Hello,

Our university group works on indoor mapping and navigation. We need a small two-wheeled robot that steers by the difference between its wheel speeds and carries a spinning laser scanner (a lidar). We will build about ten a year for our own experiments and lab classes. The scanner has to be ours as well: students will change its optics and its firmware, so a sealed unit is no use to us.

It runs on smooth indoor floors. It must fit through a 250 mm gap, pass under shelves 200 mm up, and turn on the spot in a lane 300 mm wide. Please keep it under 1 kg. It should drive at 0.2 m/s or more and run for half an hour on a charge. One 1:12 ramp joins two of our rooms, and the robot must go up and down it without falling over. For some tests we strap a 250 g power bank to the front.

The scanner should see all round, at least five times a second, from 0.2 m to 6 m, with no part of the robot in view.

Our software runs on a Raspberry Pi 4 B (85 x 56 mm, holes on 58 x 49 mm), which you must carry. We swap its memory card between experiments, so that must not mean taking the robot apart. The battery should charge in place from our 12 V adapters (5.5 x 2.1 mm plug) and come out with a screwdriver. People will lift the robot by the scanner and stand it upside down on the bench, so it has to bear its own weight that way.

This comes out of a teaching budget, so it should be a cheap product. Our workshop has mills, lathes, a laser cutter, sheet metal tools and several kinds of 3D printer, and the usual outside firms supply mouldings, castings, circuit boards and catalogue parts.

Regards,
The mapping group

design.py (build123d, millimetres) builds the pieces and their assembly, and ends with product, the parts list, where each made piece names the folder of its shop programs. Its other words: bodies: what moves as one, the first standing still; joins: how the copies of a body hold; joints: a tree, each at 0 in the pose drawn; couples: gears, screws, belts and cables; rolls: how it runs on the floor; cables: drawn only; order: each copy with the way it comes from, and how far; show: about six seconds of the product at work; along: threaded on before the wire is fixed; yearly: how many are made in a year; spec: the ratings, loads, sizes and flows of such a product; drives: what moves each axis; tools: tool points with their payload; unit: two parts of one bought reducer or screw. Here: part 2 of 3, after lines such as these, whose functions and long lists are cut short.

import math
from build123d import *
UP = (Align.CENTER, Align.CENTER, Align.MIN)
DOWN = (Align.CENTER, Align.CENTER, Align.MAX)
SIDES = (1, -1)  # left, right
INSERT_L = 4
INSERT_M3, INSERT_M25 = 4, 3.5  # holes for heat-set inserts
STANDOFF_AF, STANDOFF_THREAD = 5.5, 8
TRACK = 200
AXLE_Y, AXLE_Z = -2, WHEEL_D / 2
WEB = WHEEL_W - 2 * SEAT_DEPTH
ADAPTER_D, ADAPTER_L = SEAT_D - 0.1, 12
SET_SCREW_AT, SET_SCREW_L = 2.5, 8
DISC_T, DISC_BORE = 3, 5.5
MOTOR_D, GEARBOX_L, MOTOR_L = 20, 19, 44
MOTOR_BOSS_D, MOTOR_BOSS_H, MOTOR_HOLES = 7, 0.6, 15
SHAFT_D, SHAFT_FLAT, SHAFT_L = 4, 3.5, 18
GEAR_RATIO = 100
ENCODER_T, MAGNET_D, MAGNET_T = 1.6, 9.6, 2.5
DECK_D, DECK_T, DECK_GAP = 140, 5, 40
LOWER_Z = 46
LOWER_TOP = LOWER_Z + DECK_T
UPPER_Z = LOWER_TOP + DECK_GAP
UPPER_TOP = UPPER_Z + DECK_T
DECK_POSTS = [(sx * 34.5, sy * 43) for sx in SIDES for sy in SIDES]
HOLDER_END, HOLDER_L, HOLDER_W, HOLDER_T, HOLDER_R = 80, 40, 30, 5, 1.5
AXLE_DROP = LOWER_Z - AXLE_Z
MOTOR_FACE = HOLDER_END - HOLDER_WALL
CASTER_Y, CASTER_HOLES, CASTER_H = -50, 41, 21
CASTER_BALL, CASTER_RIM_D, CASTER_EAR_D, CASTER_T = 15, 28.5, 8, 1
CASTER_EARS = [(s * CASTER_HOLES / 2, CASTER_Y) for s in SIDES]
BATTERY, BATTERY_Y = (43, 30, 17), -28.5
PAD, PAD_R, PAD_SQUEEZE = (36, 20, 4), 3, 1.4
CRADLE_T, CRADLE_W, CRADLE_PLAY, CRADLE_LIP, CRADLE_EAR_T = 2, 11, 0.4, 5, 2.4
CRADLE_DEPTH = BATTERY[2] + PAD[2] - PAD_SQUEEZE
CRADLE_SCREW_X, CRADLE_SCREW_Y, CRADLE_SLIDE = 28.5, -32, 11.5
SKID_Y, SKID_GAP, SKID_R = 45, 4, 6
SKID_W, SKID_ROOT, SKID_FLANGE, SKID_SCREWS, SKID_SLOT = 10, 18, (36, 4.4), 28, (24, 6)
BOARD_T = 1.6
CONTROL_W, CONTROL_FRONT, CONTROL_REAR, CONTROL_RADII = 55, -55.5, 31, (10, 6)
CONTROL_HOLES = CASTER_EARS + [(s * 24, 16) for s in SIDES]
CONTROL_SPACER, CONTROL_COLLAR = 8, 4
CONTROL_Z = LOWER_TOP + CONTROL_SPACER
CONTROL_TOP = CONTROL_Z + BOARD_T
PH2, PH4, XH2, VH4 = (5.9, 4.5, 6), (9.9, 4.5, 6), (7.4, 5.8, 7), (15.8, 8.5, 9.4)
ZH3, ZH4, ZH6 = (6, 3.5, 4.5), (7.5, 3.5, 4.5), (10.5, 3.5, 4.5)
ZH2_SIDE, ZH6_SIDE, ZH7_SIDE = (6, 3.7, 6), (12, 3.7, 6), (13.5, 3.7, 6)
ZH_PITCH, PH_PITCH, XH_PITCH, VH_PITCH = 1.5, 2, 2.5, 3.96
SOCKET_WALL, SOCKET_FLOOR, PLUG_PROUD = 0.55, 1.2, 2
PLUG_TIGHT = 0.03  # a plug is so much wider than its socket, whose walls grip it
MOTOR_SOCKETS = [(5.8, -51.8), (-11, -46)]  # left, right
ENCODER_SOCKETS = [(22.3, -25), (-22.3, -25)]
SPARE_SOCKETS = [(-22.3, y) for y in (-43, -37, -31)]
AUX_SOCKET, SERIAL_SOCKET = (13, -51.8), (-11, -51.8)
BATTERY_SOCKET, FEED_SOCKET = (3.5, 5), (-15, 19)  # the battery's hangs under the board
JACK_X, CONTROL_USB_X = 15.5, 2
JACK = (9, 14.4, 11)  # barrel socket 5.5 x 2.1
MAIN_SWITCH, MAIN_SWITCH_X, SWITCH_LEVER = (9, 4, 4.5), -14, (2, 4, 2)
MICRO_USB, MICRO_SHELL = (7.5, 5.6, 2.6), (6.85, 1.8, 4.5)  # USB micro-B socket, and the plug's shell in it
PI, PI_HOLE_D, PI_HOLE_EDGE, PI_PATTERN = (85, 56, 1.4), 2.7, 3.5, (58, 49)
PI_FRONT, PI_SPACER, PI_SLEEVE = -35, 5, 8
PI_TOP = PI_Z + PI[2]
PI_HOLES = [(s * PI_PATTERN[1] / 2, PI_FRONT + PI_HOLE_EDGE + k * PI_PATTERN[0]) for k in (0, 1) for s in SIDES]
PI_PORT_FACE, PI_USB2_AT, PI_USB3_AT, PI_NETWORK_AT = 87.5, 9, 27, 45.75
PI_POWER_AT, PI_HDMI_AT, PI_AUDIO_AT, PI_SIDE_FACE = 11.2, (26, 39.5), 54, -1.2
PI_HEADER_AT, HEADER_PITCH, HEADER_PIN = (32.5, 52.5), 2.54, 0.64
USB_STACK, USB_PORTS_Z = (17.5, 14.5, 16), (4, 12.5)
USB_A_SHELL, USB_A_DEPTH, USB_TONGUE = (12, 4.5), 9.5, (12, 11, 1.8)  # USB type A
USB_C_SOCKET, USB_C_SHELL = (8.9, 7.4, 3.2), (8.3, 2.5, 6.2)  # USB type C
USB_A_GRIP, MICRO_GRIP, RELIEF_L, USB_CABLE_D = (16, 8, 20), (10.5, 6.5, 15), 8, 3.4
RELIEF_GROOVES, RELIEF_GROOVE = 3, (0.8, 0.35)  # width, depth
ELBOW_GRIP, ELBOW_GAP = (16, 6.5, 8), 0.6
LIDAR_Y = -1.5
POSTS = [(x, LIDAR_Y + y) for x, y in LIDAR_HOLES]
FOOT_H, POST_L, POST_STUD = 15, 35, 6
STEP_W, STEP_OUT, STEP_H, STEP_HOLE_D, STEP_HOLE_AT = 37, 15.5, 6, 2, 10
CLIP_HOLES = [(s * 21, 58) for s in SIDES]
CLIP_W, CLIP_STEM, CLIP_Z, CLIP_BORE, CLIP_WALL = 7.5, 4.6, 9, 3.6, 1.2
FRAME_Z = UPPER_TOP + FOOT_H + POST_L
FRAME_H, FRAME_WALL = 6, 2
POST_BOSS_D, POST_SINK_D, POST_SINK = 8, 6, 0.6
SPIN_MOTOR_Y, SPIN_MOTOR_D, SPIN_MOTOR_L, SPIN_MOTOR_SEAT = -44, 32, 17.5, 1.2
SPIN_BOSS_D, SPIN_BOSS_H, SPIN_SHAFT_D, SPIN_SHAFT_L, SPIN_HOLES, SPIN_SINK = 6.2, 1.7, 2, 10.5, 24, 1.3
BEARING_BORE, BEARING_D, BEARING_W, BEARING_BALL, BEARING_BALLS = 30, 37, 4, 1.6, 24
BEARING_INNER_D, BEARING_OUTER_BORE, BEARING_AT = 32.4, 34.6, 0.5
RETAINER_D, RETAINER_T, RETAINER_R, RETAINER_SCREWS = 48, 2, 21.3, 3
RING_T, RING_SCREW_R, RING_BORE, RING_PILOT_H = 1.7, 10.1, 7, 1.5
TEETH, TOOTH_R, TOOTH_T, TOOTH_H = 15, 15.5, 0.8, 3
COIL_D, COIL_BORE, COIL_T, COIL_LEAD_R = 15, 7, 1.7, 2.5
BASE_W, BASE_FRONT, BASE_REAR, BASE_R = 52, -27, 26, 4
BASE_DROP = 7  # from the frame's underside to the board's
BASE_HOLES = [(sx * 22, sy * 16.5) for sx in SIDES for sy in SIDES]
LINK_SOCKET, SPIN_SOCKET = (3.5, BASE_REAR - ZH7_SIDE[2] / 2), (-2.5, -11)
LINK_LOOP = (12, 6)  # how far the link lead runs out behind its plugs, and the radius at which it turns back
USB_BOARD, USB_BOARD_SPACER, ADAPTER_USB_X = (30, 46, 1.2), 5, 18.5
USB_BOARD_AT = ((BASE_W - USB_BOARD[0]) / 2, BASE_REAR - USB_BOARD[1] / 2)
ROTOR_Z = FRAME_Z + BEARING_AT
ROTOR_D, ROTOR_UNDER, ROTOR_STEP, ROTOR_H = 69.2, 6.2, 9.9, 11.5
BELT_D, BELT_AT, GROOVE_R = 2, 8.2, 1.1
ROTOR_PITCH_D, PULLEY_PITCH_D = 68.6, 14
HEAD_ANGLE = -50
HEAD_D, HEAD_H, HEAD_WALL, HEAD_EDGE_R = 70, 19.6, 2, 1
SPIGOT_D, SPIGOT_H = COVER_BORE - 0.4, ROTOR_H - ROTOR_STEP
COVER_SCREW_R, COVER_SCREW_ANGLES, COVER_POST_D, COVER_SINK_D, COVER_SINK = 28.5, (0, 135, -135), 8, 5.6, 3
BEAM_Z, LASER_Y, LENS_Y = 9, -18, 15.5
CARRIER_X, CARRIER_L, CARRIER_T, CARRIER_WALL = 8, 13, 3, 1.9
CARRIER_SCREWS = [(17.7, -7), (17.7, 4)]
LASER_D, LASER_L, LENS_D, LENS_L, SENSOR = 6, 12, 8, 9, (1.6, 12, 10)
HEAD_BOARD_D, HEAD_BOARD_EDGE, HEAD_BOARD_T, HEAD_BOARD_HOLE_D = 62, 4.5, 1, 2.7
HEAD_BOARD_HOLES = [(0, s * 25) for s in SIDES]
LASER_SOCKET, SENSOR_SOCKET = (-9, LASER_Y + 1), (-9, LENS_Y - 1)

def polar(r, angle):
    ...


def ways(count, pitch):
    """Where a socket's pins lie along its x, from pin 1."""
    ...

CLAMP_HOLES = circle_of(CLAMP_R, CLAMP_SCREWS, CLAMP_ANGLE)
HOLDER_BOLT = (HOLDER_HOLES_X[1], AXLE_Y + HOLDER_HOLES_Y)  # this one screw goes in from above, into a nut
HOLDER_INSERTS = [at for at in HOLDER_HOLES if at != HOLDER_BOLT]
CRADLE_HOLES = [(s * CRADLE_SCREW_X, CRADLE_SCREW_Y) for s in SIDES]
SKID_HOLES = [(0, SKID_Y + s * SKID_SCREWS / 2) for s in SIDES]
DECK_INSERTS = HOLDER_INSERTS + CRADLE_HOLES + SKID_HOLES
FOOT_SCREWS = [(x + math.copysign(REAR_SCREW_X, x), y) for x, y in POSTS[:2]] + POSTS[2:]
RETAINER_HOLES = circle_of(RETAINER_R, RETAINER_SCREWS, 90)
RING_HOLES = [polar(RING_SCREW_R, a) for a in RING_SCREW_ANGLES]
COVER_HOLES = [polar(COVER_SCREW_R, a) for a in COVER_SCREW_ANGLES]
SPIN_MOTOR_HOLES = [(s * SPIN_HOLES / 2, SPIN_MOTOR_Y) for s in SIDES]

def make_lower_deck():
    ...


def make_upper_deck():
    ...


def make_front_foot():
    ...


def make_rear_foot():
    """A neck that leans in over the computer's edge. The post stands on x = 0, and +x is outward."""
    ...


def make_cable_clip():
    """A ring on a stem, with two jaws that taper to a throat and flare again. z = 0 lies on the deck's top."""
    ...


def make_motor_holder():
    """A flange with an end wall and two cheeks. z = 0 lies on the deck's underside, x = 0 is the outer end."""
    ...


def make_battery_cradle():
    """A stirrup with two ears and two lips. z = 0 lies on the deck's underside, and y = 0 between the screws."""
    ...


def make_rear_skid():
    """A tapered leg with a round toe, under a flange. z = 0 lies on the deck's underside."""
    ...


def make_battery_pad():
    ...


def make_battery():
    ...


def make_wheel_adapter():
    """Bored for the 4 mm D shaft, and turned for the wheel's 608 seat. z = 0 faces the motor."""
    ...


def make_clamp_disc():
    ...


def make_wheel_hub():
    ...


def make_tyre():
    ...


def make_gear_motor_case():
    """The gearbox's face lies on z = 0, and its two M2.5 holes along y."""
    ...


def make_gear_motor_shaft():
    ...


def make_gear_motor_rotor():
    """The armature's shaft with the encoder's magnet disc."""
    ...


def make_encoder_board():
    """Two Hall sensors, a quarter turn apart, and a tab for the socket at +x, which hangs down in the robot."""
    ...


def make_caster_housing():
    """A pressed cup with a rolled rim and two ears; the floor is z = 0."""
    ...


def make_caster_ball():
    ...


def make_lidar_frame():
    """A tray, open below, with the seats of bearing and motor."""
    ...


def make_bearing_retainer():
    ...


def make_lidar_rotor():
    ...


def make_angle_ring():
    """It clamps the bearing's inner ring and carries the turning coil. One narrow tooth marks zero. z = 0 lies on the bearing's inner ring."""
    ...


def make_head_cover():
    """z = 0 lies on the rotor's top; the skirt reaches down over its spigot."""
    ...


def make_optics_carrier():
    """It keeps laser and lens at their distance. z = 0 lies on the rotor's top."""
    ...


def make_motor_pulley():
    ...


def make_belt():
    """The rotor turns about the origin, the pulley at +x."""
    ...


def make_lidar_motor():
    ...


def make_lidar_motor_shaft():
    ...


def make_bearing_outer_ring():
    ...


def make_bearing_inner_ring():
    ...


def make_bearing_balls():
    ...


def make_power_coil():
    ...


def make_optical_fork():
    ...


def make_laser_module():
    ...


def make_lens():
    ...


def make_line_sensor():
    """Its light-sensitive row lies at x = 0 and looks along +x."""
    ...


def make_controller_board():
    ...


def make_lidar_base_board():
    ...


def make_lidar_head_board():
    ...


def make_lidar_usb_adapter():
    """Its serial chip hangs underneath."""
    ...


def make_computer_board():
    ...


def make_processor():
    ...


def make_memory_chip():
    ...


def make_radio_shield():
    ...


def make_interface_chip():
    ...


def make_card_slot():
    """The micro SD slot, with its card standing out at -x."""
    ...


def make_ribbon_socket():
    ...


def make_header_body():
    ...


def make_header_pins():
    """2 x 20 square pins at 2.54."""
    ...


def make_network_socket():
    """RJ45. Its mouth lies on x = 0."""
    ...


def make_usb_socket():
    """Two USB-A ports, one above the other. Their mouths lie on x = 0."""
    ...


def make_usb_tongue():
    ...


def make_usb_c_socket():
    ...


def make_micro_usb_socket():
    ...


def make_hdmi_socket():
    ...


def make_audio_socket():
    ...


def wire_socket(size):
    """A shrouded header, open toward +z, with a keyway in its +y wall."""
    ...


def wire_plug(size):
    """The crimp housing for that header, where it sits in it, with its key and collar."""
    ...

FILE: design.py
def make_barrel_socket():
    """Its mouth lies on y = 0 and looks along +y."""
    with BuildPart() as socket:
        Box(JACK[0], 3.5, JACK[2], align=(Align.CENTER, Align.MAX, Align.MIN))
        with BuildSketch(Plane.XZ):
            Rectangle(JACK[0] - 1, 6.5, align=(Align.CENTER, Align.MIN))
            with Locations((0, 6.5)):
                Circle(JACK[0] / 2 - 0.5)
        extrude(amount=JACK[1])
        with BuildSketch(Plane.XZ):
            with Locations((0, 6.5)):
                Circle(6.4 / 2)
                Circle(2 / 2, mode=Mode.SUBTRACT)
        extrude(amount=9.5, mode=Mode.SUBTRACT)
    return socket.part


def make_main_switch():
    """A slide switch. Its face lies on y = 0, and its lever stands out along +y."""
    with BuildPart() as switch:
        Box(*MAIN_SWITCH, align=(Align.CENTER, Align.MAX, Align.MIN))
        with Locations((1, 0, MAIN_SWITCH[2] / 2)):
            Box(*SWITCH_LEVER, align=(Align.CENTER, Align.MIN, Align.CENTER))
    return switch.part


def strain_relief():
    """The ribbed sleeve in which a cable leaves its plug."""
    root, (wide, deep) = USB_CABLE_D / 2 + 0.7, RELIEF_GROOVE
    with BuildPart() as relief:
        with BuildSketch(Plane.XZ):
            Polygon((0, 0), (root, 0), (root - 0.2, RELIEF_L), (0, RELIEF_L), align=None)
            with Locations([(root, RELIEF_L * k / (RELIEF_GROOVES + 1)) for k in range(1, RELIEF_GROOVES + 1)]):
                Rectangle(2 * (deep + 0.1), wide, mode=Mode.SUBTRACT)
        revolve(axis=Axis.Z)
    return relief.part


def usb_plug(shell, corner, sunk, grip):
    """A moulded plug. The socket's mouth is z = 0, and the cable leaves toward +z."""
    proud, relief = 1.5, strain_relief()
    with BuildPart() as plug:
        with BuildSketch(Plane.XY.offset(-sunk)):
            RectangleRounded(shell[0] + PLUG_TIGHT, shell[1], corner)
        extrude(amount=sunk + proud)
        with BuildSketch(Plane.XY.offset(proud)):
            RectangleRounded(grip[0], grip[1], 2)
        extrude(amount=grip[2] - proud)
        fillet(plug.edges().group_by(Axis.Z)[-1], 1)
        with Locations((0, 0, grip[2])):
            add(relief)
    return plug.part


def make_usb_a_plug():
    body = usb_plug(USB_A_SHELL, 0.2, USB_A_DEPTH, USB_A_GRIP)
    with BuildPart() as plug:
        add(body)
        with Locations((0, 0.9, -USB_A_DEPTH)):
            Box(11.3, 2, USB_A_DEPTH, align=UP, mode=Mode.SUBTRACT)
    return plug.part


def make_micro_usb_plug():
    return usb_plug(MICRO_SHELL, 0.8, MICRO_SHELL[2], MICRO_GRIP)


def make_usb_c_plug():
    """An angled plug. The socket's mouth is z = 0, and the cable leaves toward +x."""
    relief = strain_relief()
    with BuildPart() as plug:
        with BuildSketch():
            RectangleRounded(USB_C_SHELL[0] + PLUG_TIGHT, USB_C_SHELL[1], 0.8)
        extrude(amount=USB_C_SHELL[2], both=True)
        with BuildSketch(Plane.XY.offset(ELBOW_GAP)):
            with Locations((2, 0)):
                RectangleRounded(ELBOW_GRIP[0], ELBOW_GRIP[1], 2)
        extrude(amount=ELBOW_GRIP[2])
        with Locations(Plane.YZ.offset(ELBOW_GRIP[0] / 2 + 1) * Pos(0, ELBOW_GAP + ELBOW_GRIP[2] - 3)):
            add(relief)
    return plug.part


# ---------------------------------------------------------------- standard parts

PAN_HEADS = {2: (4, 1.6), 2.2: (4.2, 1.8), 2.5: (5, 2.1), 2.9: (5.5, 2.4), 3: (5.6, 2.4)}  # diameter, height


def pan_screw(d, length, pointed=False):
    """ISO 7045, or a thread-forming screw with its point."""
    across, high = PAN_HEADS[d]
    tip, end = (0.8 * d, 0.1 * d) if pointed else (0.12 * d, 0.38 * d)
    with BuildPart() as screw:
        with BuildSketch(Plane.XZ):
            with BuildLine():
                Polyline((0.29 * across, high), (0, high), (0, -length), (end, -length), (d / 2, tip - length), (d / 2, 0), (across / 2, 0), (across / 2, 0.43 * high))
                RadiusArc((across / 2, 0.43 * high), (0.29 * across, high), -0.8 * high)
            make_face()
        revolve(axis=Axis.Z)
        with BuildSketch(Plane.XY.offset(high)):
            Rectangle(0.5 * across, 0.12 * across)
            Rectangle(0.12 * across, 0.5 * across)
        extrude(amount=-0.55 * high, mode=Mode.SUBTRACT)
    return screw.part


def make_button_screw():
    """ISO 7380 M2.5 x 12, whose low head passes under the lidar post's stud."""
    d, length, across, high = 2.5, 12, 4.7, 1.4
    with BuildPart() as screw:
        with BuildSketch(Plane.XZ):
            with BuildLine():
                Polyline((1.1, high), (0, high), (0, -length), (d / 2 - 0.3, -length), (d / 2, 0.3 - length), (d / 2, 0), (across / 2, 0), (across / 2, 0.3))
                RadiusArc((across / 2, 0.3), (1.1, high), -2.5)
            make_face()
        revolve(axis=Axis.Z)
        with BuildSketch(Plane.XY.offset(high)):
            RegularPolygon(1.5 / 2, 6, major_radius=False)
        extrude(amount=-1, mode=Mode.SUBTRACT)
    return screw.part


def make_set_screw():
    with BuildPart() as screw:
        Cylinder(3 / 2, SET_SCREW_L, align=DOWN)
        chamfer(screw.edges().sort_by(Axis.Z)[0], 0.35)
        with BuildSketch():
            RegularPolygon(1.5 / 2, 6, major_radius=False)
        extrude(amount=-2.3, mode=Mode.SUBTRACT)
    return screw.part


def hexagon(length):
    with BuildPart() as bar:
        Cylinder(0.59 * STANDOFF_AF, length, align=UP)
        chamfer(bar.edges().filter_by(GeomType.CIRCLE), 0.35)
        with BuildSketch():
            RegularPolygon(STANDOFF_AF / 2, 6, major_radius=False)
        extrude(amount=length, mode=Mode.INTERSECT)
    return bar.part


def make_nut():
    """ISO 4032 M3."""
    bar = hexagon(2.4)
    with BuildPart() as nut:
        add(bar)
        Hole(3 / 2)
    return nut.part


def make_lock_nut():
    """ISO 10511 M3, with its nylon insert."""
    bar = hexagon(2.4)
    with BuildPart() as nut:
        add(bar)
        Cylinder(2.6, 4, align=UP)
        fillet(nut.edges().sort_by(Axis.Z)[-1], 0.4)
        Hole(3 / 2)
    return nut.part


def standoff(length, stud=0):
    """M3, tapped at both ends, or with a stud below z = 0."""
    bar = hexagon(length)
    with BuildPart() as post:
        add(bar)
        with Locations((0, 0, length)):
            Cylinder(3 / 2, STANDOFF_THREAD, align=DOWN, mode=Mode.SUBTRACT)
        if stud:
            Cylinder(3 / 2, stud, align=DOWN)
        else:
            Cylinder(3 / 2, STANDOFF_THREAD, align=UP, mode=Mode.SUBTRACT)
    return post.part


def sleeve(outside, bore, length, align=UP):
    with BuildPart() as tube:
        Cylinder(outside / 2, length, align=align)
        Hole(bore / 2)
    return tube.part


# ---------------------------------------------------------------- places

OVER = Rot(180, 0, 0)  # upside down
FORWARD = Rot(90, 0, 0)  # +z turned to -y
AXLES = [Pos(0, AXLE_Y, AXLE_Z) * Rot(0, 0, turn) * Rot(0, 90, 0) * Rot(0, 0, 180) for turn in (0, 180)]  # left, right: z points outward, x up
MOTORS = [axle * Rot(0, 0, 180) for axle in AXLES]  # x down: the encoder's plug is reached from below
WEB_IN, WEB_OUT = (TRACK - WEB) / 2, (TRACK + WEB) / 2
ADAPTER_AT = WEB_IN - ADAPTER_L
ENCODER_AT = MOTOR_FACE - MOTOR_L
ENCODER_SOCKET = Pos(AXLE_DROP - 1 - ZH6[2], 0, ENCODER_AT - ENCODER_T - ZH6[1] / 2) * Rot(0, 90, 0) * Rot(0, 0, -90)
BATTERY_Z = LOWER_Z - CRADLE_DEPTH
BATTERY_PORT = Pos(*BATTERY_SOCKET, CONTROL_Z) * Rot(0, 0, -90) * OVER
COMPUTER = Pos(PI[1] / 2, PI_FRONT, PI_TOP) * Rot(0, 0, 90)
USB_PORTS = [COMPUTER * Pos(PI_PORT_FACE, y, USB_PORTS_Z[1]) * Rot(0, 90, 0) * Rot(0, 0, 90) for y in (PI_USB3_AT, PI_USB2_AT)]  # controller, lidar
POWER_PORT = COMPUTER * Pos(PI_POWER_AT, PI_SIDE_FACE, USB_C_SOCKET[2] / 2) * FORWARD
CONTROL_USB = Pos(CONTROL_USB_X, CONTROL_REAR + 0.6, CONTROL_TOP) * Rot(0, 0, 180)
FRAME = Pos(0, LIDAR_Y, FRAME_Z)
SPIN_MOTOR = FRAME * Pos(0, SPIN_MOTOR_Y, SPIN_MOTOR_SEAT)
BASE = FRAME * Pos(0, 0, -BASE_DROP)
USB_UNDER = BASE * Pos(0, 0, -USB_BOARD_SPACER - USB_BOARD[2])
ADAPTER_USB = USB_UNDER * Pos(ADAPTER_USB_X, BASE_REAR + 0.6, 0) * OVER
ROTOR = Pos(0, LIDAR_Y, ROTOR_Z) * Rot(0, 0, HEAD_ANGLE)
HEAD = ROTOR * Pos(0, 0, ROTOR_H)
LINK_SOCKETS = [board * Pos(LINK_SOCKET[0], LINK_SOCKET[1] - ZH7_SIDE[2] / 2, -ZH7_SIDE[1] / 2) * Rot(-90, 0, 0) for board in (BASE, USB_UNDER)]
SPIN_SOCKET_AT = BASE * Pos(SPIN_SOCKET[0], SPIN_SOCKET[1] + ZH2_SIDE[2] / 2, -ZH2_SIDE[1] / 2) * FORWARD * Rot(0, 0, 180)
HEAD_SOCKETS = [HEAD * Pos(x - ZH2_SIDE[2] / 2, y, HEAD_BOARD_T + ZH2_SIDE[1] / 2) * Rot(0, 90, 0) * Rot(0, 0, 90) for x, y in (LASER_SOCKET, SENSOR_SOCKET)]
MICRO_PORTS = [place * Pos(0, 0, MICRO_USB[2] / 2) * FORWARD for place in (CONTROL_USB, ADAPTER_USB)]

if __name__ == "__main__":
    m3x6, m3x8, m3x10, m3x12, m3x16, m3x20, m3x25 = (pan_screw(3, length) for length in (6, 8, 10, 12, 16, 20, 25))
    m25x6, m25x8, m25x20 = (pan_screw(2.5, length) for length in (6, 8, 20))
    m2x6, st29x13, button_screw = pan_screw(2, 6), pan_screw(2.9, 13, True), make_button_screw()
    st22x6, st22x9, st22x16 = (pan_screw(2.2, length, True) for length in (6.5, 9.5, 16))
    insert3, insert25 = sleeve(INSERT_M3, 3, INSERT_L, DOWN), sleeve(INSERT_M25, 2.5, INSERT_L, DOWN)
    deck_standoff, caster_standoff, lidar_post = standoff(DECK_GAP), standoff(LOWER_Z - CASTER_H), standoff(POST_L, POST_STUD)
    control_spacer, control_collar = sleeve(6, 3.2, CONTROL_SPACER), sleeve(6, 3.2, CONTROL_COLLAR)
    pi_spacer, pi_sleeve, usb_spacer = sleeve(5, 2.7, PI_SPACER), sleeve(3.6, 2.6, PI_SLEEVE), sleeve(5, 2.7, USB_BOARD_SPACER)
    holder, rear_foot, nut, set_screw = make_motor_holder(), make_rear_foot(), make_lock_nut(), make_set_screw()
    case, shaft, rotor, encoder = make_gear_motor_case(), make_gear_motor_shaft(), make_gear_motor_rotor(), make_encoder_board()
    adapter, disc, hub, tyre = make_wheel_adapter(), make_clamp_disc(), make_wheel_hub(), make_tyre()
    coil, chip, ribbon, hdmi = make_power_coil(), make_interface_chip(), make_ribbon_socket(), make_hdmi_socket()
    usb_socket, tongue, usb_a, micro_socket, micro_plug = make_usb_socket(), make_usb_tongue(), make_usb_a_plug(), make_micro_usb_socket(), make_micro_usb_plug()
    sockets = {size: wire_socket(size) for size in (PH2, PH4, XH2, VH4, ZH3, ZH4, ZH6, ZH2_SIDE, ZH6_SIDE, ZH7_SIDE)}
    plugs = {size: wire_plug(size) for size in sockets}

    assembly = Compound(children=[
        Pos(0, 0, LOWER_Z) * make_lower_deck(),  # Lower deck-1
        Pos(0, 0, UPPER_Z) * make_upper_deck(),  # Upper deck-1
        *[Pos(x, y, LOWER_TOP) * deck_standoff for x, y in DECK_POSTS],  # Deck standoff
        *[Pos(x, y, LOWER_Z) * OVER * m3x12 for x, y in DECK_POSTS],  # Deck screw
        *[Pos(x, y, UPPER_TOP) * m3x12 for x, y in DECK_POSTS],  # Deck screw
        *[Pos(x, y, LOWER_Z) * OVER * insert3 for x, y in DECK_INSERTS],  # Insert M3
        *[Pos(x, y, UPPER_TOP + FOOT_H) * insert3 for x, y in POSTS],  # Insert M3
        *[Pos(x, y, UPPER_TOP) * insert25 for x, y in PI_HOLES],  # Small insert

        Pos(HOLDER_END, AXLE_Y, LOWER_Z) * holder,  # Left motor holder-1
        Pos(-HOLDER_END, AXLE_Y, LOWER_Z) * Rot(0, 0, 180) * holder,  # Right motor holder-1
        *[Pos(x, y, LOWER_Z - HOLDER_T) * OVER * m3x10 for x, y in HOLDER_INSERTS],  # Holder screw
        Pos(*HOLDER_BOLT, LOWER_TOP) * m3x16,  # Holder top screw-1
        Pos(*HOLDER_BOLT, LOWER_Z - HOLDER_T) * OVER * make_nut(),  # Holder nut-1
        *[axle * Pos(0, 0, MOTOR_FACE) * case for axle in AXLES],  # Gear motor
        *[axle * Pos(0, 0, MOTOR_FACE) * shaft for axle in AXLES],  # Gear motor shaft
        *[axle * Pos(0, 0, MOTOR_FACE) * rotor for axle in AXLES],  # Gear motor rotor
        *[motor * Pos(0, 0, ENCODER_AT) * encoder for motor in MOTORS],  # Encoder board
        *[motor * ENCODER_SOCKET * sockets[ZH6] for motor in MOTORS],  # Encoder socket
        *[motor * ENCODER_SOCKET * plugs[ZH6] for motor in MOTORS],  # Encoder plug
        *[axle * Pos(0, s * MOTOR_HOLES / 2, HOLDER_END) * m25x8 for axle in AXLES for s in SIDES],  # Motor screw, nylon patch
        *[axle * Pos(0, 0, ADAPTER_AT) * adapter for axle in AXLES],  # Wheel adapter
        *[axle * Pos(SHAFT_FLAT - SHAFT_D / 2 + SET_SCREW_L, 0, ADAPTER_AT + SET_SCREW_AT) * Rot(0, 90, 0) * set_screw for axle in AXLES],  # Set screw, thread lock
        *[axle * Pos(0, 0, TRACK / 2) * hub for axle in AXLES],  # Wheel hub
        *[axle * Pos(0, 0, TRACK / 2) * tyre for axle in AXLES],  # Tyre
        *[axle * Pos(0, 0, WEB_OUT) * disc for axle in AXLES],  # Clamp disc
        *[axle * Pos(x, y, WEB_OUT + DISC_T) * m3x20 for axle in AXLES for x, y in CLAMP_HOLES],  # Clamp screw, thread lock

        Pos(0, CASTER_Y, 0) * make_caster_housing(),  # Caster housing-1
        Pos(0, CASTER_Y, CASTER_BALL / 2) * make_caster_ball(),  # Caster ball-1
        *[Pos(x, y, CASTER_H) * caster_standoff for x, y in CASTER_EARS],  # Caster standoff
        *[Pos(x, y, CASTER_H - CASTER_T) * OVER * m3x8 for x, y in CASTER_EARS],  # Caster screw
        Pos(0, SKID_Y, LOWER_Z) * make_rear_skid(),  # Rear skid-1
        *[Pos(x, y, LOWER_Z - SKID_FLANGE[1]) * OVER * m3x8 for x, y in SKID_HOLES],  # Skid screw

        Pos(0, BATTERY_Y, BATTERY_Z) * make_battery(),  # Battery-1
        Pos(0, BATTERY_Y, LOWER_Z - PAD[2]) * make_battery_pad(),  # Battery pad-1
        Pos(0, CRADLE_SCREW_Y, LOWER_Z) * make_battery_cradle(),  # Battery cradle-1
        *[Pos(x, y, LOWER_Z - CRADLE_EAR_T) * OVER * m3x6 for x, y in CRADLE_HOLES],  # Cradle screw

        Pos(0, 0, CONTROL_Z) * make_controller_board(),  # Controller board-1
        *[Pos(x, y, LOWER_TOP) * control_spacer for x, y in CONTROL_HOLES],  # Controller spacer
        *[Pos(x, y, CONTROL_TOP) * control_collar for x, y in CONTROL_HOLES],  # Controller collar
        *[Pos(x, y, CONTROL_TOP + CONTROL_COLLAR) * m3x25 for x, y in CONTROL_HOLES],  # Controller screw
        *[Pos(x, y, LOWER_Z) * OVER * nut for x, y in CONTROL_HOLES[2:]],  # Controller nut
        *[Pos(x, y, CONTROL_TOP) * sockets[PH2] for x, y in MOTOR_SOCKETS],  # Motor socket
        *[Pos(x, y, CONTROL_TOP) * plugs[PH2] for x, y in MOTOR_SOCKETS],  # Motor plug
        *[Pos(x, y, CONTROL_TOP) * sockets[ZH4] for x, y in ENCODER_SOCKETS + SPARE_SOCKETS],  # Signal socket
        *[Pos(x, y, CONTROL_TOP) * plugs[ZH4] for x, y in ENCODER_SOCKETS],  # Signal plug
        Pos(*SERIAL_SOCKET, CONTROL_TOP) * sockets[PH4],  # Serial socket-1
        Pos(*AUX_SOCKET, CONTROL_TOP) * sockets[ZH3],  # Spare supply socket-1
        BATTERY_PORT * sockets[VH4],  # Battery socket-1
        BATTERY_PORT * plugs[VH4],  # Battery plug-1
        Pos(*FEED_SOCKET, CONTROL_TOP) * sockets[XH2],  # Feed socket-1
        Pos(*FEED_SOCKET, CONTROL_TOP) * plugs[XH2],  # Feed plug-1
        Pos(JACK_X, CONTROL_REAR + 0.5, CONTROL_TOP) * make_barrel_socket(),  # Barrel socket-1
        CONTROL_USB * micro_socket,  # Controller USB socket-1
        Pos(MAIN_SWITCH_X, CONTROL_REAR, CONTROL_TOP) * make_main_switch(),  # Main switch-1
        *[place * micro_plug for place in MICRO_PORTS],  # Micro USB plug
        *[place * usb_a for place in USB_PORTS],  # USB-A plug
        POWER_PORT * make_usb_c_plug(),  # USB-C plug-1

        COMPUTER * Pos(0, 0, -PI[2]) * make_computer_board(),  # Computer board-1
        COMPUTER * Pos(29.25, 32.5) * make_processor(),  # Computer processor-1
        COMPUTER * Pos(45, 32.5) * make_memory_chip(),  # Computer memory-1
        COMPUTER * Pos(12, 42.5) * make_radio_shield(),  # Computer radio shield-1
        *[COMPUTER * Pos(x, y) * chip for x, y in ((59.5, 24), (59, 38), (11, 13))],  # Computer chip
        COMPUTER * Pos(5, PI[1] / 2, -PI[2]) * OVER * make_card_slot(),  # Computer card slot-1
        *[COMPUTER * Pos(x, y) * ribbon for x, y in ((4, PI[1] / 2), (46.5, 11.5))],  # Computer ribbon socket
        COMPUTER * Pos(*PI_HEADER_AT, 0.4) * make_header_body(),  # Computer header-1
        COMPUTER * Pos(*PI_HEADER_AT) * make_header_pins(),  # Computer header pins-1
        COMPUTER * Pos(PI_PORT_FACE, PI_NETWORK_AT) * make_network_socket(),  # Computer network socket-1
        *[COMPUTER * Pos(PI_PORT_FACE, y) * usb_socket for y in (PI_USB2_AT, PI_USB3_AT)],  # Computer USB socket
        *[COMPUTER * Pos(PI_PORT_FACE - USB_TONGUE[0] - 1, PI_USB2_AT, z) * tongue for z in USB_PORTS_Z],  # Computer USB 2 tongue
        *[COMPUTER * Pos(PI_PORT_FACE - USB_TONGUE[0] - 1, PI_USB3_AT, z) * tongue for z in USB_PORTS_Z],  # Computer USB 3 tongue
        COMPUTER * Pos(PI_POWER_AT, PI_SIDE_FACE) * make_usb_c_socket(),  # Computer power socket-1
        *[COMPUTER * Pos(x, PI_SIDE_FACE) * hdmi for x in PI_HDMI_AT],  # Computer HDMI socket
        COMPUTER * Pos(PI_AUDIO_AT, 0) * make_audio_socket(),  # Computer audio socket-1
        *[Pos(x, y, UPPER_TOP) * pi_spacer for x, y in PI_HOLES],  # Computer spacer
        *[Pos(x, y, PI_TOP) * pi_sleeve for x, y in PI_HOLES[:2]],  # Computer sleeve
        *[Pos(x, y, PI_TOP + PI_SLEEVE) * m25x20 for x, y in PI_HOLES[:2]],  # Computer front screw
        *[Pos(x, y, PI_TOP) * button_screw for x, y in PI_HOLES[2:]],  # Computer rear screw

        Pos(0, POSTS[2][1], UPPER_TOP) * make_front_foot(),  # Front foot-1
        *[Pos(x, y, UPPER_TOP) * Rot(0, 0, turn) * rear_foot for (x, y), turn in zip(POSTS, (0, 180))],  # Rear foot
        *[Pos(x, y, UPPER_Z) * OVER * st29x13 for x, y in FOOT_SCREWS],  # Foot screw
        Pos(*CLIP_HOLES[0], UPPER_TOP) * make_cable_clip(),  # Cable clip-1
        Pos(*CLIP_HOLES[0], UPPER_Z) * OVER * st22x9,  # Clip screw-1
        *[Pos(x, y, UPPER_TOP + FOOT_H) * lidar_post for x, y in POSTS],  # Lidar post
        *[Pos(x, y, FRAME_Z + FRAME_H - POST_SINK) * m3x12 for x, y in POSTS],  # Lidar screw

        FRAME * make_lidar_frame(),  # Lidar frame-1
        FRAME * Pos(0, 0, BEARING_AT) * make_bearing_outer_ring(),  # Lidar bearing outer ring-1
        FRAME * Pos(0, 0, BEARING_AT) * make_bearing_inner_ring(),  # Lidar bearing inner ring-1
        FRAME * Pos(0, 0, BEARING_AT) * make_bearing_balls(),  # Lidar bearing balls-1
        FRAME * Pos(0, 0, BEARING_AT - RETAINER_T) * make_bearing_retainer(),  # Bearing retainer-1
        *[FRAME * Pos(x, y, BEARING_AT - RETAINER_T) * OVER * st22x6 for x, y in RETAINER_HOLES],  # Retainer screw
        SPIN_MOTOR * make_lidar_motor(),  # Lidar motor-1
        SPIN_MOTOR * make_lidar_motor_shaft(),  # Lidar motor shaft-1
        *[FRAME * Pos(x, y, FRAME_H - SPIN_SINK) * m2x6 for x, y in SPIN_MOTOR_HOLES],  # Lidar motor screw, thread lock
        FRAME * Pos(0, SPIN_MOTOR_Y, BEARING_AT + ROTOR_UNDER) * make_motor_pulley(),  # Motor pulley-1
        FRAME * Pos(0, 0, BEARING_AT + BELT_AT) * Rot(0, 0, -90) * make_belt(),  # Belt-1
        BASE * make_lidar_base_board(),  # Lidar base board-1
        BASE * Pos(0, 0, BOARD_T) * coil,  # Fixed coil-1
        BASE * Pos(-TOOTH_R, 0, BOARD_T) * make_optical_fork(),  # Angle encoder fork-1
        LINK_SOCKETS[0] * sockets[ZH7_SIDE],  # Link socket-1
        *[place * plugs[ZH7_SIDE] for place in LINK_SOCKETS],  # Link plug
        *[place * sockets[ZH2_SIDE] for place in (SPIN_SOCKET_AT, HEAD_SOCKETS[0])],  # Small socket
        *[place * plugs[ZH2_SIDE] for place in (SPIN_SOCKET_AT, HEAD_SOCKETS[0])],  # Small plug
        USB_UNDER * Pos(*USB_BOARD_AT) * make_lidar_usb_adapter(),  # USB adapter board-1
        LINK_SOCKETS[1] * sockets[ZH7_SIDE],  # USB adapter link socket-1
        ADAPTER_USB * micro_socket,  # USB adapter socket-1
        *[BASE * Pos(x, y, -USB_BOARD_SPACER) * usb_spacer for x, y in BASE_HOLES[:2]],  # USB adapter spacer
        *[USB_UNDER * Pos(x, y) * OVER * st22x16 for x, y in BASE_HOLES[:2]],  # USB adapter screw
        *[BASE * Pos(x, y) * OVER * st22x9 for x, y in BASE_HOLES[2:]],  # Base board screw

        ROTOR * make_lidar_rotor(),  # Lidar rotor-1
        ROTOR * make_angle_ring(),  # Angle ring-1
        *[ROTOR * Pos(x, y, -RING_T) * OVER * m25x8 for x, y in RING_HOLES],  # Angle ring screw
        ROTOR * Pos(0, 0, -RING_T - COIL_T) * coil,  # Turning coil-1
        HEAD * make_lidar_head_board(),  # Lidar head board-1
        *[HEAD * Pos(x, y, HEAD_BOARD_T) * m25x6 for x, y in HEAD_BOARD_HOLES],  # Head board screw
        HEAD_SOCKETS[1] * sockets[ZH6_SIDE],  # Sensor socket-1
        HEAD_SOCKETS[1] * plugs[ZH6_SIDE],  # Sensor plug-1
        HEAD * make_optics_carrier(),  # Optics carrier-1
        *[HEAD * Pos(x, y, CARRIER_T) * m25x8 for x, y in CARRIER_SCREWS],  # Carrier screw

        HEAD * Pos(CARRIER_X + CARRIER_L - LASER_L + 2, LASER_Y, BEAM_Z) * Rot(0, 90, 0) * make_laser_module(),  # Laser module-1
        HEAD * Pos(CARRIER_X + CARRIER_L - LENS_L, LENS_Y, BEAM_Z) * Rot(0, 90, 0) * make_lens(),  # Lens-1
        HEAD * Pos(CARRIER_X, LENS_Y, BEAM_Z) * make_line_sensor(),  # Line sensor-1
        HEAD * make_head_cover(),  # Lidar head cover-1
        *[HEAD * Pos(x, y, HEAD_H - SPIGOT_H - COVER_SINK) * m25x20 for x, y in COVER_HOLES],  # Cover screw
    ])


# ---------------------------------------------------------------- the product

def copies(name, first, last=None):
    """Names of the copies from 1 to first, or from first to last."""
    return [f"{name}-{k}" for k in (range(first, last + 1) if last else range(1, first + 1))]


def made(folder, material, finish, **more):
    return {"folder": folder, "material": material, "finish": finish, **more}


def bought(name, material, finish, grams, **more):
    return {"bought": name, "material": material, "finish": finish, "grams": grams, **more}


def thread(d, start, end, male=False):
    return {"male": male, "d": d, "pitch": {2: 0.4, 2.5: 0.45, 3: 0.5}[d], "from": list(start), "to": list(end)}


def standoff_threads(length, stud=0):
    return [thread(3, (0, 0, length), (0, 0, length - STANDOFF_THREAD)), thread(3, (0, 0, 0), (0, 0, -stud or STANDOFF_THREAD), bool(stud))]


def put(names, way=None, travel=30, **more):
    step = {"put": [names] if isinstance(names, str) else names, **more}
    return {**step, "from": list(way), "travel": travel} if way else step


def spot(place, x, y, z):
    return [round(v, 2) for v in (place * Pos(x, y, z)).position]


def heading(place, x, y, z):
    return [round(b - a, 3) for a, b in zip(place.position, (place * Pos(x, y, z)).position)]


def cable(d, colour, body, *points):
    return {"d": d, "finish": f"{colour} plastic", "through": [[body, list(at), list(way)] for at, way in points]}


def leaving(place, x, z):
    """Where a core leaves a plug that points along its z."""
    return spot(place, x, 0, z), heading(place, 0, 0, 1)


def entering(place, x, z):
    return spot(place, x, 0, z), heading(place, 0, 0, -1)


ABOVE, BELOW, FRONT, REAR, LEFT, RIGHT = (0, 0, 1), (0, 0, -1), (0, -1, 0), (0, 1, 0), (1, 0, 0), (-1, 0, 0)


def drive_leads(side):
    """From the gear motor's plug, round the encoder's magnet and up through the deck's window.

    Both harnesses are pinned alike: ways 1 and 2 go to the motor socket's 1 and 2, and ways 3 to 6 (5 V, ground, A, B) to the signal socket's 1 to 4.
    """
    k = SIDES.index(side)
    plug, bend, back = MOTORS[k] * ENCODER_SOCKET, 4, 5
    colours = (("white", "orange", "red", "black", "blue", "yellow"), ("red", "red", "red", "black", "white", "orange"))[k]
    ends = [(MOTOR_SOCKETS[k][0] + x, MOTOR_SOCKETS[k][1], CONTROL_TOP + PH2[2] + PLUG_PROUD) for x in ways(2, PH_PITCH)]
    ends += [(ENCODER_SOCKETS[k][0] + x, ENCODER_SOCKETS[k][1], CONTROL_TOP + ZH4[2] + PLUG_PROUD) for x in ways(4, ZH_PITCH)]
    leads = []
    for n, (colour, way, end) in enumerate(zip(colours, ways(6, ZH_PITCH), ends)):
        x, y, z = spot(plug, way, 0, ZH6[2] + PLUG_PROUD)
        rise = [((x, y, z), BELOW), ((x - side * bend, y + back / 2, z - bend), (-side, 0.4, 0)), ((x - side * 2 * bend, y + back, z), ABOVE),
                ((side * 24, y + back, AXLE_Z + 5), (side * 0.3, 0, 1)), ((side * (CONTROL_W / 2 + 2.2), y + back, CONTROL_TOP), ABOVE)]
        if n < 2:
            over = [((side * 21, y - 2, CONTROL_TOP + 18 + 1.5 * n), (-side * 0.7, -0.7, 0)), ((end[0], end[1] + 9, CONTROL_TOP + 16), FRONT)]
        else:
            over = [((side * (CONTROL_W / 2 + 1), y - 3, CONTROL_TOP + 11 + y / 2), (-side * 0.3, -1, 0.2)), ((end[0], end[1] + 6, end[2] + 6), FRONT)]
        leads.append(cable(1.2 if n < 2 else 1, colour, "frame", *rise, *over, (end, BELOW)))
    return leads


def battery_leads():
    """Ways 1 to 4: plus, minus, the tap between the cells, and the thermistor."""
    leads = []
    for n, ((colour, d), way) in enumerate(zip((("red", 1.6), ("black", 1.6), ("blue", 1.3), ("yellow", 1.3)), ways(4, VH_PITCH))):
        end, x, z = entering(BATTERY_PORT, way, VH4[2] + PLUG_PROUD), 16 - 2.2 * n, BATTERY_Z + 5
        leads.append(cable(d, colour, "frame", ((x, BATTERY_Y + BATTERY[1] / 2, z), REAR), ((x, end[0][1] - 7, z), REAR), (((x + end[0][0]) / 2, end[0][1], z + 6), (-0.7, 0, 0.7)), end))
    return leads


def usb_leads():
    a, micro = USB_A_GRIP[2] + RELIEF_L, MICRO_GRIP[2] + RELIEF_L
    elbow = spot(POWER_PORT, ELBOW_GRIP[0] / 2 + 1 + RELIEF_L, 0, ELBOW_GAP + ELBOW_GRIP[2] - 3)
    clip = [((CLIP_HOLES[0][0] + s * CLIP_W / 2, CLIP_HOLES[0][1], UPPER_TOP + CLIP_Z), RIGHT) for s in SIDES]
    r = 15.5  # the feed lead's loop round the upper deck's rim
    loop = [((1, 74 + polar(r, a)[0], UPPER_TOP + CLIP_Z - r + polar(r, a)[1]), (0, *polar(1, a - 90))) for a in range(90, -91, -45)]
    return [cable(USB_CABLE_D, "white", "frame", leaving(USB_PORTS[0], 0, a), ((12, 97, 108), (0.7, 0.4, -0.6)), ((25, 91, 80), (0, -0.6, -0.8)), entering(MICRO_PORTS[0], 0, micro)),
            cable(USB_CABLE_D, "white", "frame", leaving(USB_PORTS[1], 0, a), ((33, 98, 124), (0.8, 0.1, 0.6)), ((44, 82, 137), (-0.3, -0.9, 0.1)), entering(MICRO_PORTS[1], 0, micro)),
            cable(USB_CABLE_D, "white", "frame", (elbow, REAR), ((44, 26, 103), REAR), ((42, 45, 105), (-0.3, 1, 0)), *clip, *loop,
                  ((-11, 34, 86), (-0.3, -1, 0)), ((*FEED_SOCKET, CONTROL_TOP + XH2[2] + PLUG_PROUD), BELOW))]


def lidar_leads():
    out, (run, r) = ZH7_SIDE[2] + PLUG_PROUD, LINK_LOOP
    leads = []
    for colour, x in zip(("black", "yellow", "green", "red", "black", "orange", "red"), ways(7, ZH_PITCH)):
        upper, lower = (spot(place, x, 0, out) for place in LINK_SOCKETS)
        loop = [((upper[0], upper[1] + run + polar(r, a)[0], upper[2] - r + polar(r, a)[1]), (0, *polar(1, a - 90))) for a in range(90, -91, -45)]
        leads.append(cable(0.8, colour, "frame", (upper, REAR), *loop, (lower, FRONT)))
    for colour, s, x in zip(("red", "black"), SIDES, ways(2, ZH_PITCH)):  # plus on pin 1, the switched side on pin 2
        leads.append(cable(0.9, colour, "frame", (spot(SPIN_MOTOR, SPIN_SOCKET[0] - x, SPIN_MOTOR_D / 2 - 0.2, 3 - SPIN_MOTOR_L), REAR), entering(SPIN_SOCKET_AT, x, out)))
        leads.append(cable(0.8, colour, "lidar head", (spot(HEAD, CARRIER_X + CARRIER_L - LASER_L + 2, LASER_Y + x, BEAM_Z), heading(HEAD, -1, 0, 0)),
                           (spot(HEAD, CARRIER_X - 1, LASER_Y + x, BEAM_Z), heading(HEAD, -1, 0, 0)), entering(HEAD_SOCKETS[0], x, out)))
        leads.append(cable(0.4, "brown", "lidar head", (spot(ROTOR, 0, s * COIL_BORE / 2, -RING_T - COIL_T / 2), heading(ROTOR, 0, -0.6 * s, 0.8)),
                           (spot(ROTOR, 0, s * COIL_LEAD_R, RING_PILOT_H), ABOVE), (spot(HEAD, 0, s * COIL_LEAD_R, 0), ABOVE)))
    for x in ways(6, ZH_PITCH):
        leads.append(cable(0.6, "white", "lidar head", (spot(HEAD, CARRIER_X - SENSOR[0], LENS_Y + x, BEAM_Z - 3.5), heading(HEAD, -1, 0, 0)), entering(HEAD_SOCKETS[1], x, out)))
    return leads


GEAR_MOTOR = f"gear motor 20 mm with spur gearbox, 12 V, {GEAR_RATIO}:1, 140 rpm, 0.16 N m, 1.6 A stalled, with Hall encoder"
SPIN_MOTOR_NAME = "brushed DC can motor 32 x 17.5, 6 V, 2700 rpm, 0.3 W, knurled shaft"
WHEEL = "inline skate wheel 68 x 24, 608 seats"
CASTER = "ball castor 15, pressed steel, two ears, 15 kg"
BEARING = "thin section ball bearing 6706, 30 x 37 x 4"
PI_NAME = "single-board computer Raspberry Pi 4 B, 5 V 3 A, with memory card"
USB_ADAPTER = "USB serial adapter CP2102, 5 V"
COIL = "wireless power coil 15 mm, 10 uH, on ferrite"
# Screws that turn with a wheel or sit on a motor are locked. Those in the holders are bought with a nylon patch, as liquid lock cracks PETG.
SET_SCREW, CLAMP_SCREW, SPIN_SCREW = (f"{name} screw, thread lock" for name in ("Set", "Clamp", "Lidar motor"))
MOTOR_SCREW = "Motor screw, nylon patch"
COMPUTER_PARTS = {  # copies, material, finish, grams
    "Computer board": (1, "FR4", "#1f7a4d plastic", 17), "Computer processor": (1, "copper", "nickel", 2), "Computer memory": (1, "epoxy", "black plastic", 0.4),
    "Computer radio shield": (1, "steel", "nickel", 0.6), "Computer chip": (3, "epoxy", "black plastic", 0.2), "Computer card slot": (1, "steel", "nickel", 0.8),
    "Computer ribbon socket": (2, "PA6", "#d9d4c5 plastic", 0.5), "Computer header": (1, "PBT", "black plastic", 0.9), "Computer header pins": (1, "brass", "nickel", 1.5),
    "Computer network socket": (1, "steel", "nickel", 6.5), "Computer USB socket": (2, "steel", "nickel", 5), "Computer USB 2 tongue": (2, "PBT", "black plastic", 0.3),
    "Computer USB 3 tongue": (2, "PBT", "blue plastic", 0.3), "Computer power socket": (1, "steel", "nickel", 0.8), "Computer HDMI socket": (2, "steel", "nickel", 0.5),
    "Computer audio socket": (1, "PBT", "black plastic", 0.9)}
COMPUTER_SOLDERED = [name for name in COMPUTER_PARTS if not name.endswith(("board", "header", "tongue"))]
CONTROL_SOCKETS = copies("Motor socket", 2) + copies("Signal socket", 5) + ["Serial socket-1", "Spare supply socket-1", "Feed socket-1", "Barrel socket-1", "Controller USB socket-1", "Main switch-1"]
CONTROL_PLUGS = [(f"{kind} plug-{k}", f"{kind} socket-{k}") for kind, count in (("Motor", 2), ("Signal", 2), ("Feed", 1)) for k in range(1, count + 1)]
CREAM, BLACK, WHITE, TYRE_BLACK = "#e6dccb plastic", "#1c1c20 plastic", "white plastic", "#15161b plastic"
WHEEL_SPEED = 140 * 6 * 7.4 / 12  # degrees a second on the 7.4 V pack
SCAN_SPEED = 5.5 * 360
BELT_RATIO = ROTOR_PITCH_D / PULLEY_PITCH_D
LOOK = heading(HEAD, 1, 0, 0)
PAYLOAD_AT = [0, -84, UPPER_TOP + STEP_H]  # the middle of the power bank


def wheel_body(k):
    return [f"{name}-{k}" for name in ("Gear motor shaft", "Wheel adapter", SET_SCREW, "Wheel hub", "Tyre", "Clamp disc")] + copies(CLAMP_SCREW, 3 * k - 2, 3 * k)


def drive_steps(k, side):
    out = (side, 0, 0)
    return [put([f"{name}-{k}" for name in ("Gear motor", "Gear motor shaft", "Gear motor rotor", "Encoder board", "Encoder socket")], path=[[-side * (SHAFT_L + 2), 0, 0], [0, 0, -40]]),
            put(copies(MOTOR_SCREW, 2 * k - 1, 2 * k), out, 20), put(f"Wheel adapter-{k}", out, 20), put(f"{SET_SCREW}-{k}", ABOVE, 25),
            put([f"Wheel hub-{k}", f"Tyre-{k}"], out, 30), put(f"Clamp disc-{k}", out, 15), put(copies(CLAMP_SCREW, 3 * k - 2, 3 * k), out, 30),
            put(f"Encoder plug-{k}", BELOW, 20)]


product = {
    "name": "Differential drive lidar robot",
    "yearly": 10,
    "pieces": {
        "Lower deck": made("lower_deck", "PLA", WHITE),
        "Upper deck": made("upper_deck", "PLA", WHITE),
        "Front foot": made("front_foot", "PLA", WHITE),
        "Rear foot": made("rear_foot", "PLA", WHITE),
        "Cable clip": made("cable_clip", "PETG", "#6b4a32 plastic"),
        "Left motor holder": made("motor_holder", "PETG", WHITE),
        "Right motor holder": made("motor_holder", "PETG", BLACK),
        "Rear skid": made("rear_skid", "PETG", BLACK),
        "Battery cradle": made("battery_cradle", "PETG", BLACK),
        "Battery pad": made("battery_pad", "foam", "black foam"),  # drawn at its free thickness; the cradle squeezes it by a third
        "Wheel adapter": made("wheel_adapter", "aluminium 6061-T6", "aluminium",
                              threads=[thread(3, (x, y, 0), (x, y, ADAPTER_L)) for x, y in CLAMP_HOLES] + [thread(3, (ADAPTER_D / 2, 0, SET_SCREW_AT), (SHAFT_D / 2, 0, SET_SCREW_AT))]),
        "Clamp disc": made("clamp_disc", "aluminium 6061-T6", "aluminium"),
        "Lidar frame": made("lidar_frame", "PA12", BLACK),
        "Bearing retainer": made("bearing_retainer", "PA12", BLACK),
        "Lidar rotor": made("lidar_rotor", "acetal (POM)", BLACK),
        "Angle ring": made("angle_ring", "PA12", BLACK),
        "Optics carrier": made("optics_carrier", "PA12", BLACK),
        "Lidar head cover": made("head_cover", "PA12", BLACK),
        "Motor pulley": made("motor_pulley", "acetal (POM)", BLACK),
        "Controller board": made("controller_board", "FR4", "#141c26 plastic"),
        "Lidar base board": made("lidar_base_board", "FR4", "#1f6b3a plastic"),
        "Lidar head board": made("lidar_head_board", "FR4", "#1f6b3a plastic"),

        "Gear motor": bought(GEAR_MOTOR, "steel", "zinc steel", 42, threads=[thread(2.5, (0, s * MOTOR_HOLES / 2, 0), (0, s * MOTOR_HOLES / 2, -4)) for s in SIDES]),
        "Gear motor shaft": bought(GEAR_MOTOR, "steel", "steel", 3),
        "Gear motor rotor": bought(GEAR_MOTOR, "steel", "blackened steel", 2.2),
        "Encoder board": bought(GEAR_MOTOR, "FR4", "#1f7a4d plastic", 1.3),
        "Encoder socket": bought(GEAR_MOTOR, "PA6", CREAM, 0.2),
        "Wheel hub": bought(WHEEL, "PA6", BLACK, 19),
        "Tyre": bought(WHEEL, "polyurethane", TYRE_BLACK, 44),
        "Caster housing": bought(CASTER, "steel", "zinc steel", 23),
        "Caster ball": bought(CASTER, "bearing steel", "chrome", 14),
        "Battery": bought("lithium polymer battery pack 2S, 7.4 V, 1 Ah, 20 C, with 6 A protection board, balance tap and 10k thermistor", "lithium polymer", "#2850a0 plastic", 48),
        "Lidar motor": bought(SPIN_MOTOR_NAME, "steel", "zinc steel", 42, threads=[thread(2, (s * SPIN_HOLES / 2, 0, 0), (s * SPIN_HOLES / 2, 0, -3.5)) for s in SIDES]),
        "Lidar motor shaft": bought(SPIN_MOTOR_NAME, "steel", "steel", 0.7),
        "Belt": bought("round drive belt, O-ring 68 x 2, NBR 70 Shore, 220 long", "rubber NBR", "black rubber", 0.8, flexible=True),
        "Lidar bearing outer ring": bought(BEARING, "bearing steel", "ground steel", 3.7),
        "Lidar bearing inner ring": bought(BEARING, "bearing steel", "ground steel", 3.2),
        "Lidar bearing balls": bought(BEARING, "bearing steel", "steel", 0.7),
        "Fixed coil": bought(COIL, "copper", "copper", 1.3),
        "Turning coil": bought(COIL, "copper", "copper", 1.3),
        "Angle encoder fork": bought("slotted optical switch GP1S092, 2 mm gap", "PPS", "black plastic", 0.1),
        "Laser module": bought("laser module 785 nm, held to 0.5 mW by its own circuit, 3.3 V 30 mA, 6 x 12", "brass", "brass", 1.8),
        "Lens": bought("board lens 8 mm, f 12, with 785 nm filter", "glass", "clear", 1.1),
        "Line sensor": bought("CMOS line sensor on carrier, 3.3 V 20 mA", "FR4", "#1f6b3a plastic", 0.5),
        **{name: bought(PI_NAME, *rest) for name, (_, *rest) in COMPUTER_PARTS.items()},
        "USB adapter board": bought(USB_ADAPTER, "FR4", "#1f7a4d plastic", 3.5),
        "USB adapter link socket": bought(USB_ADAPTER, "PA6", CREAM, 0.4),
        "USB adapter socket": bought(USB_ADAPTER, "steel", "nickel", 0.3),

        **{f"{name} socket": bought(f"JST {kind} socket, {amps} A", "PA6", CREAM, grams) for name, kind, amps, grams in (
            ("Motor", "PH 2-pin", 2, 0.15), ("Serial", "PH 4-pin", 2, 0.25), ("Signal", "ZH 4-pin", 1, 0.12), ("Battery", "VH 4-pin", 10, 1.4), ("Feed", "XH 2-pin", 3, 0.3),
            ("Spare supply", "ZH 3-pin", 1, 0.1), ("Link", "ZH 7-pin side-entry", 1, 0.4), ("Small", "ZH 2-pin side-entry", 1, 0.15), ("Sensor", "ZH 6-pin side-entry", 1, 0.35))},
        **{f"{name} plug": bought(f"JST {kind} crimp plug, {amps} A", "PA6", WHITE, grams) for name, kind, amps, grams in (
            ("Motor", "PH 2-pin", 2, 0.15), ("Signal", "ZH 4-pin", 1, 0.12), ("Encoder", "ZH 6-pin", 1, 0.18), ("Battery", "VH 4-pin", 10, 1.4), ("Feed", "XH 2-pin", 3, 0.3),
            ("Link", "ZH 7-pin", 1, 0.25), ("Small", "ZH 2-pin", 1, 0.1), ("Sensor", "ZH 6-pin", 1, 0.2))},
        "Barrel socket": bought("DC barrel socket 5.5 x 2.1, for boards, 24 V 5 A", "PBT", "black plastic", 1.7),
        "Controller USB socket": bought("USB micro-B socket, for boards", "steel", "nickel", 0.3),
        "Main switch": bought("slide switch, right-angle, for boards, 12 V 0.3 A", "PBT", "black plastic", 0.4),
        "USB-A plug": bought("USB plug, USB-A, moulded on its cable, 2 A", "PVC", WHITE, 4.5),
        "Micro USB plug": bought("USB plug, micro-B, moulded on its cable, 2 A", "PVC", WHITE, 1.8),
        "USB-C plug": bought("USB plug, USB-C, angled, moulded on its cable, 3 A", "PVC", WHITE, 2),

        "Deck standoff": bought("hexagon standoff M3 x 40, female-female, nylon", "PA6", BLACK, 1.1, threads=standoff_threads(DECK_GAP)),
        "Caster standoff": bought("hexagon standoff M3 x 25, female-female, nylon", "PA6", BLACK, 0.65, threads=standoff_threads(LOWER_Z - CASTER_H)),
        "Lidar post": bought("hexagon standoff M3 x 35 + 6, male-female, nylon", "PA6", BLACK, 1, threads=standoff_threads(POST_L, POST_STUD)),
        "Controller spacer": bought("round spacer M3 x 8, bore 3.2, outside 6, nylon", "PA6", BLACK, 0.18),
        "Controller collar": bought("round spacer M3 x 4, bore 3.2, outside 6, nylon", "PA6", BLACK, 0.09),
        "Computer spacer": bought("round spacer M2.5 x 5, bore 2.7, outside 5, nylon", "PA6", BLACK, 0.08),
        "USB adapter spacer": bought("round spacer M2.5 x 5, bore 2.7, outside 5, nylon", "PA6", BLACK, 0.08),
        "Computer sleeve": bought("spacer sleeve 8 long, bore 2.6, outside 3.6, steel", "steel", "zinc steel", 0.3),
        "Insert M3": {"bought": "INSERT M3x4"},
        "Small insert": {"bought": "INSERT M2.5x4"},
        "Holder nut": {"bought": "ISO4032 M3"},
        "Controller nut": {"bought": "ISO10511 M3"},
        SET_SCREW: {"bought": "ISO4026 M3x8"},
        CLAMP_SCREW: {"bought": "ISO7045 M3x20", "finish": "zinc steel"},
        MOTOR_SCREW: {"bought": "ISO7045 M2.5x8", "finish": "zinc steel"},
        SPIN_SCREW: {"bought": "ISO7045 M2x6", "finish": "blackened steel"},
        **{f"{name} screw": {"bought": size, "finish": "blackened steel"} for name, size in (
            ("Deck", "ISO7045 M3x12"), ("Holder", "ISO7045 M3x10"), ("Holder top", "ISO7045 M3x16"), ("Lidar", "ISO7045 M3x12"),
            ("Cover", "ISO7045 M2.5x20"), ("Computer rear", "ISO7380 M2.5x12"))},
        **{f"{name} screw": {"bought": size, "finish": "zinc steel"} for name, size in (
            ("Caster", "ISO7045 M3x8"), ("Skid", "ISO7045 M3x8"), ("Cradle", "ISO7045 M3x6"), ("Controller", "ISO7045 M3x25"), ("Head board", "ISO7045 M2.5x6"),
            ("Angle ring", "ISO7045 M2.5x8"), ("Carrier", "ISO7045 M2.5x8"), ("Computer front", "ISO7045 M2.5x20"), ("Foot", "TAPPING 2.9x13"),
            ("Retainer", "TAPPING 2.2x6.5"), ("Base board", "TAPPING 2.2x9.5"), ("Clip", "TAPPING 2.2x9.5"), ("USB adapter", "TAPPING 2.2x16"))},
    },
    "bodies": {
        "frame": ["Lower deck-1"],
        "left wheel": wheel_body(1),
        "right wheel": wheel_body(2),
        "left rotor": ["Gear motor rotor-1"],
        "right rotor": ["Gear motor rotor-2"],
        "caster ball": ["Caster ball-1"],
        "lidar pulley": ["Lidar motor shaft-1", "Motor pulley-1"],
        "lidar head": ["Lidar rotor-1", "Lidar bearing inner ring-1", "Angle ring-1", "Turning coil-1", "Lidar head board-1", "Small socket-2", "Small plug-2", "Sensor socket-1", "Sensor plug-1",
                       "Optics carrier-1", "Laser module-1", "Lens-1", "Line sensor-1", "Lidar head cover-1",
                       *copies("Angle ring screw", 3), *copies("Head board screw", 2), *copies("Carrier screw", 2), *copies("Cover screw", 3)],
    },
    "joins": [
        *[[insert, "Lower deck-1", "press"] for insert in copies("Insert M3", 11)],
        *[[insert, foot, "press"] for insert, foot in zip(copies("Insert M3", 12, 15), ("Rear foot-1", "Rear foot-2", "Front foot-1", "Front foot-1"))],
        *[[insert, "Upper deck-1", "press"] for insert in copies("Small insert", 4)],
        ["Battery pad-1", "Lower deck-1", "glue"],
        *[[copy, "Computer board-1", "solder"] for name in COMPUTER_SOLDERED for copy in copies(name, COMPUTER_PARTS[name][0])],
        ["Computer header pins-1", "Computer header-1", "press"],
        *[[tongue, f"Computer USB socket-{k}", "press"] for k, kind in ((1, 2), (2, 3)) for tongue in copies(f"Computer USB {kind} tongue", 2)],
        *[[socket, "Controller board-1", "solder"] for socket in CONTROL_SOCKETS + ["Battery socket-1"]],
        *[[part, "Lidar base board-1", "solder"] for part in ("Link socket-1", "Small socket-1", "Angle encoder fork-1")],
        *[[part, "Lidar head board-1", "solder"] for part in ("Small socket-2", "Sensor socket-1")],
        *[[plug, socket, "press"] for plug, socket in CONTROL_PLUGS + [
            ("Battery plug-1", "Battery socket-1"), ("Encoder plug-1", "Encoder socket-1"), ("Encoder plug-2", "Encoder socket-2"),
            ("Link plug-1", "Link socket-1"), ("Link plug-2", "USB adapter link socket-1"),
            ("Small plug-1", "Small socket-1"), ("Small plug-2", "Small socket-2"), ("Sensor plug-1", "Sensor socket-1"), ("Micro USB plug-1", "Controller USB socket-1"),
            ("Micro USB plug-2", "USB adapter socket-1"), ("USB-A plug-1", "Computer USB socket-2"), ("USB-A plug-2", "Computer USB socket-1"), ("USB-C plug-1", "Computer power socket-1")]],
        ["Motor pulley-1", "Lidar motor shaft-1", "press"],
        ["Fixed coil-1", "Lidar base board-1", "glue"],
        ["Turning coil-1", "Angle ring-1", "glue"],
        *[[part, "Optics carrier-1", "glue"] for part in ("Laser module-1", "Lens-1", "Line sensor-1")],
    ],
    "joints": [
        *[{"name": f"{name} {part}", "type": "hinge", "on": "frame", "moves": f"{name} {part}", "at": [side * x, AXLE_Y, AXLE_Z], "axis": [1, 0, 0]}
          for name, side in (("left", 1), ("right", -1)) for part, x in (("wheel", TRACK / 2), ("rotor", ENCODER_AT))],
        {"name": "caster", "type": "hinge", "on": "frame", "moves": "caster ball", "at": [0, CASTER_Y, CASTER_BALL / 2], "axis": [1, 0, 0]},
        {"name": "lidar motor", "type": "hinge", "on": "frame", "moves": "lidar pulley", "at": spot(SPIN_MOTOR, 0, 0, 0), "axis": [0, 0, 1]},
        {"name": "lidar head", "type": "hinge", "on": "frame", "moves": "lidar head", "at": spot(ROTOR, 0, 0, BEARING_W / 2), "axis": [0, 0, 1]},
    ],
    "couples": [
        *[{"follows": f"{name} rotor", "drive": f"{name} wheel", "ratio": GEAR_RATIO, "between": [f"Gear motor rotor-{k}", f"Gear motor shaft-{k}"], "unit": True} for k, name in ((1, "left"), (2, "right"))],
        {"follows": "lidar head", "drive": "lidar motor", "between": ["Lidar rotor-1", "Motor pulley-1"], "belt": "Belt-1"},
    ],
    "drives": [
        *[{"joint": f"{name} wheel", "by": [f"Gear motor-{k}", f"Gear motor rotor-{k}"], "rated": 0.1, "peak": 0.39, "speed": round(WHEEL_SPEED)} for k, name in ((1, "left"), (2, "right"))],
        {"joint": "lidar motor", "by": ["Lidar motor-1", "Lidar motor shaft-1"], "rated": 0.0012, "peak": 0.005, "speed": round(SCAN_SPEED * BELT_RATIO)},
    ],
    "rolls": {"along": [0, -1, 0], "wheels": [["left wheel", "Tyre-1"], ["right wheel", "Tyre-2"], ["caster", "Caster ball-1"]]},
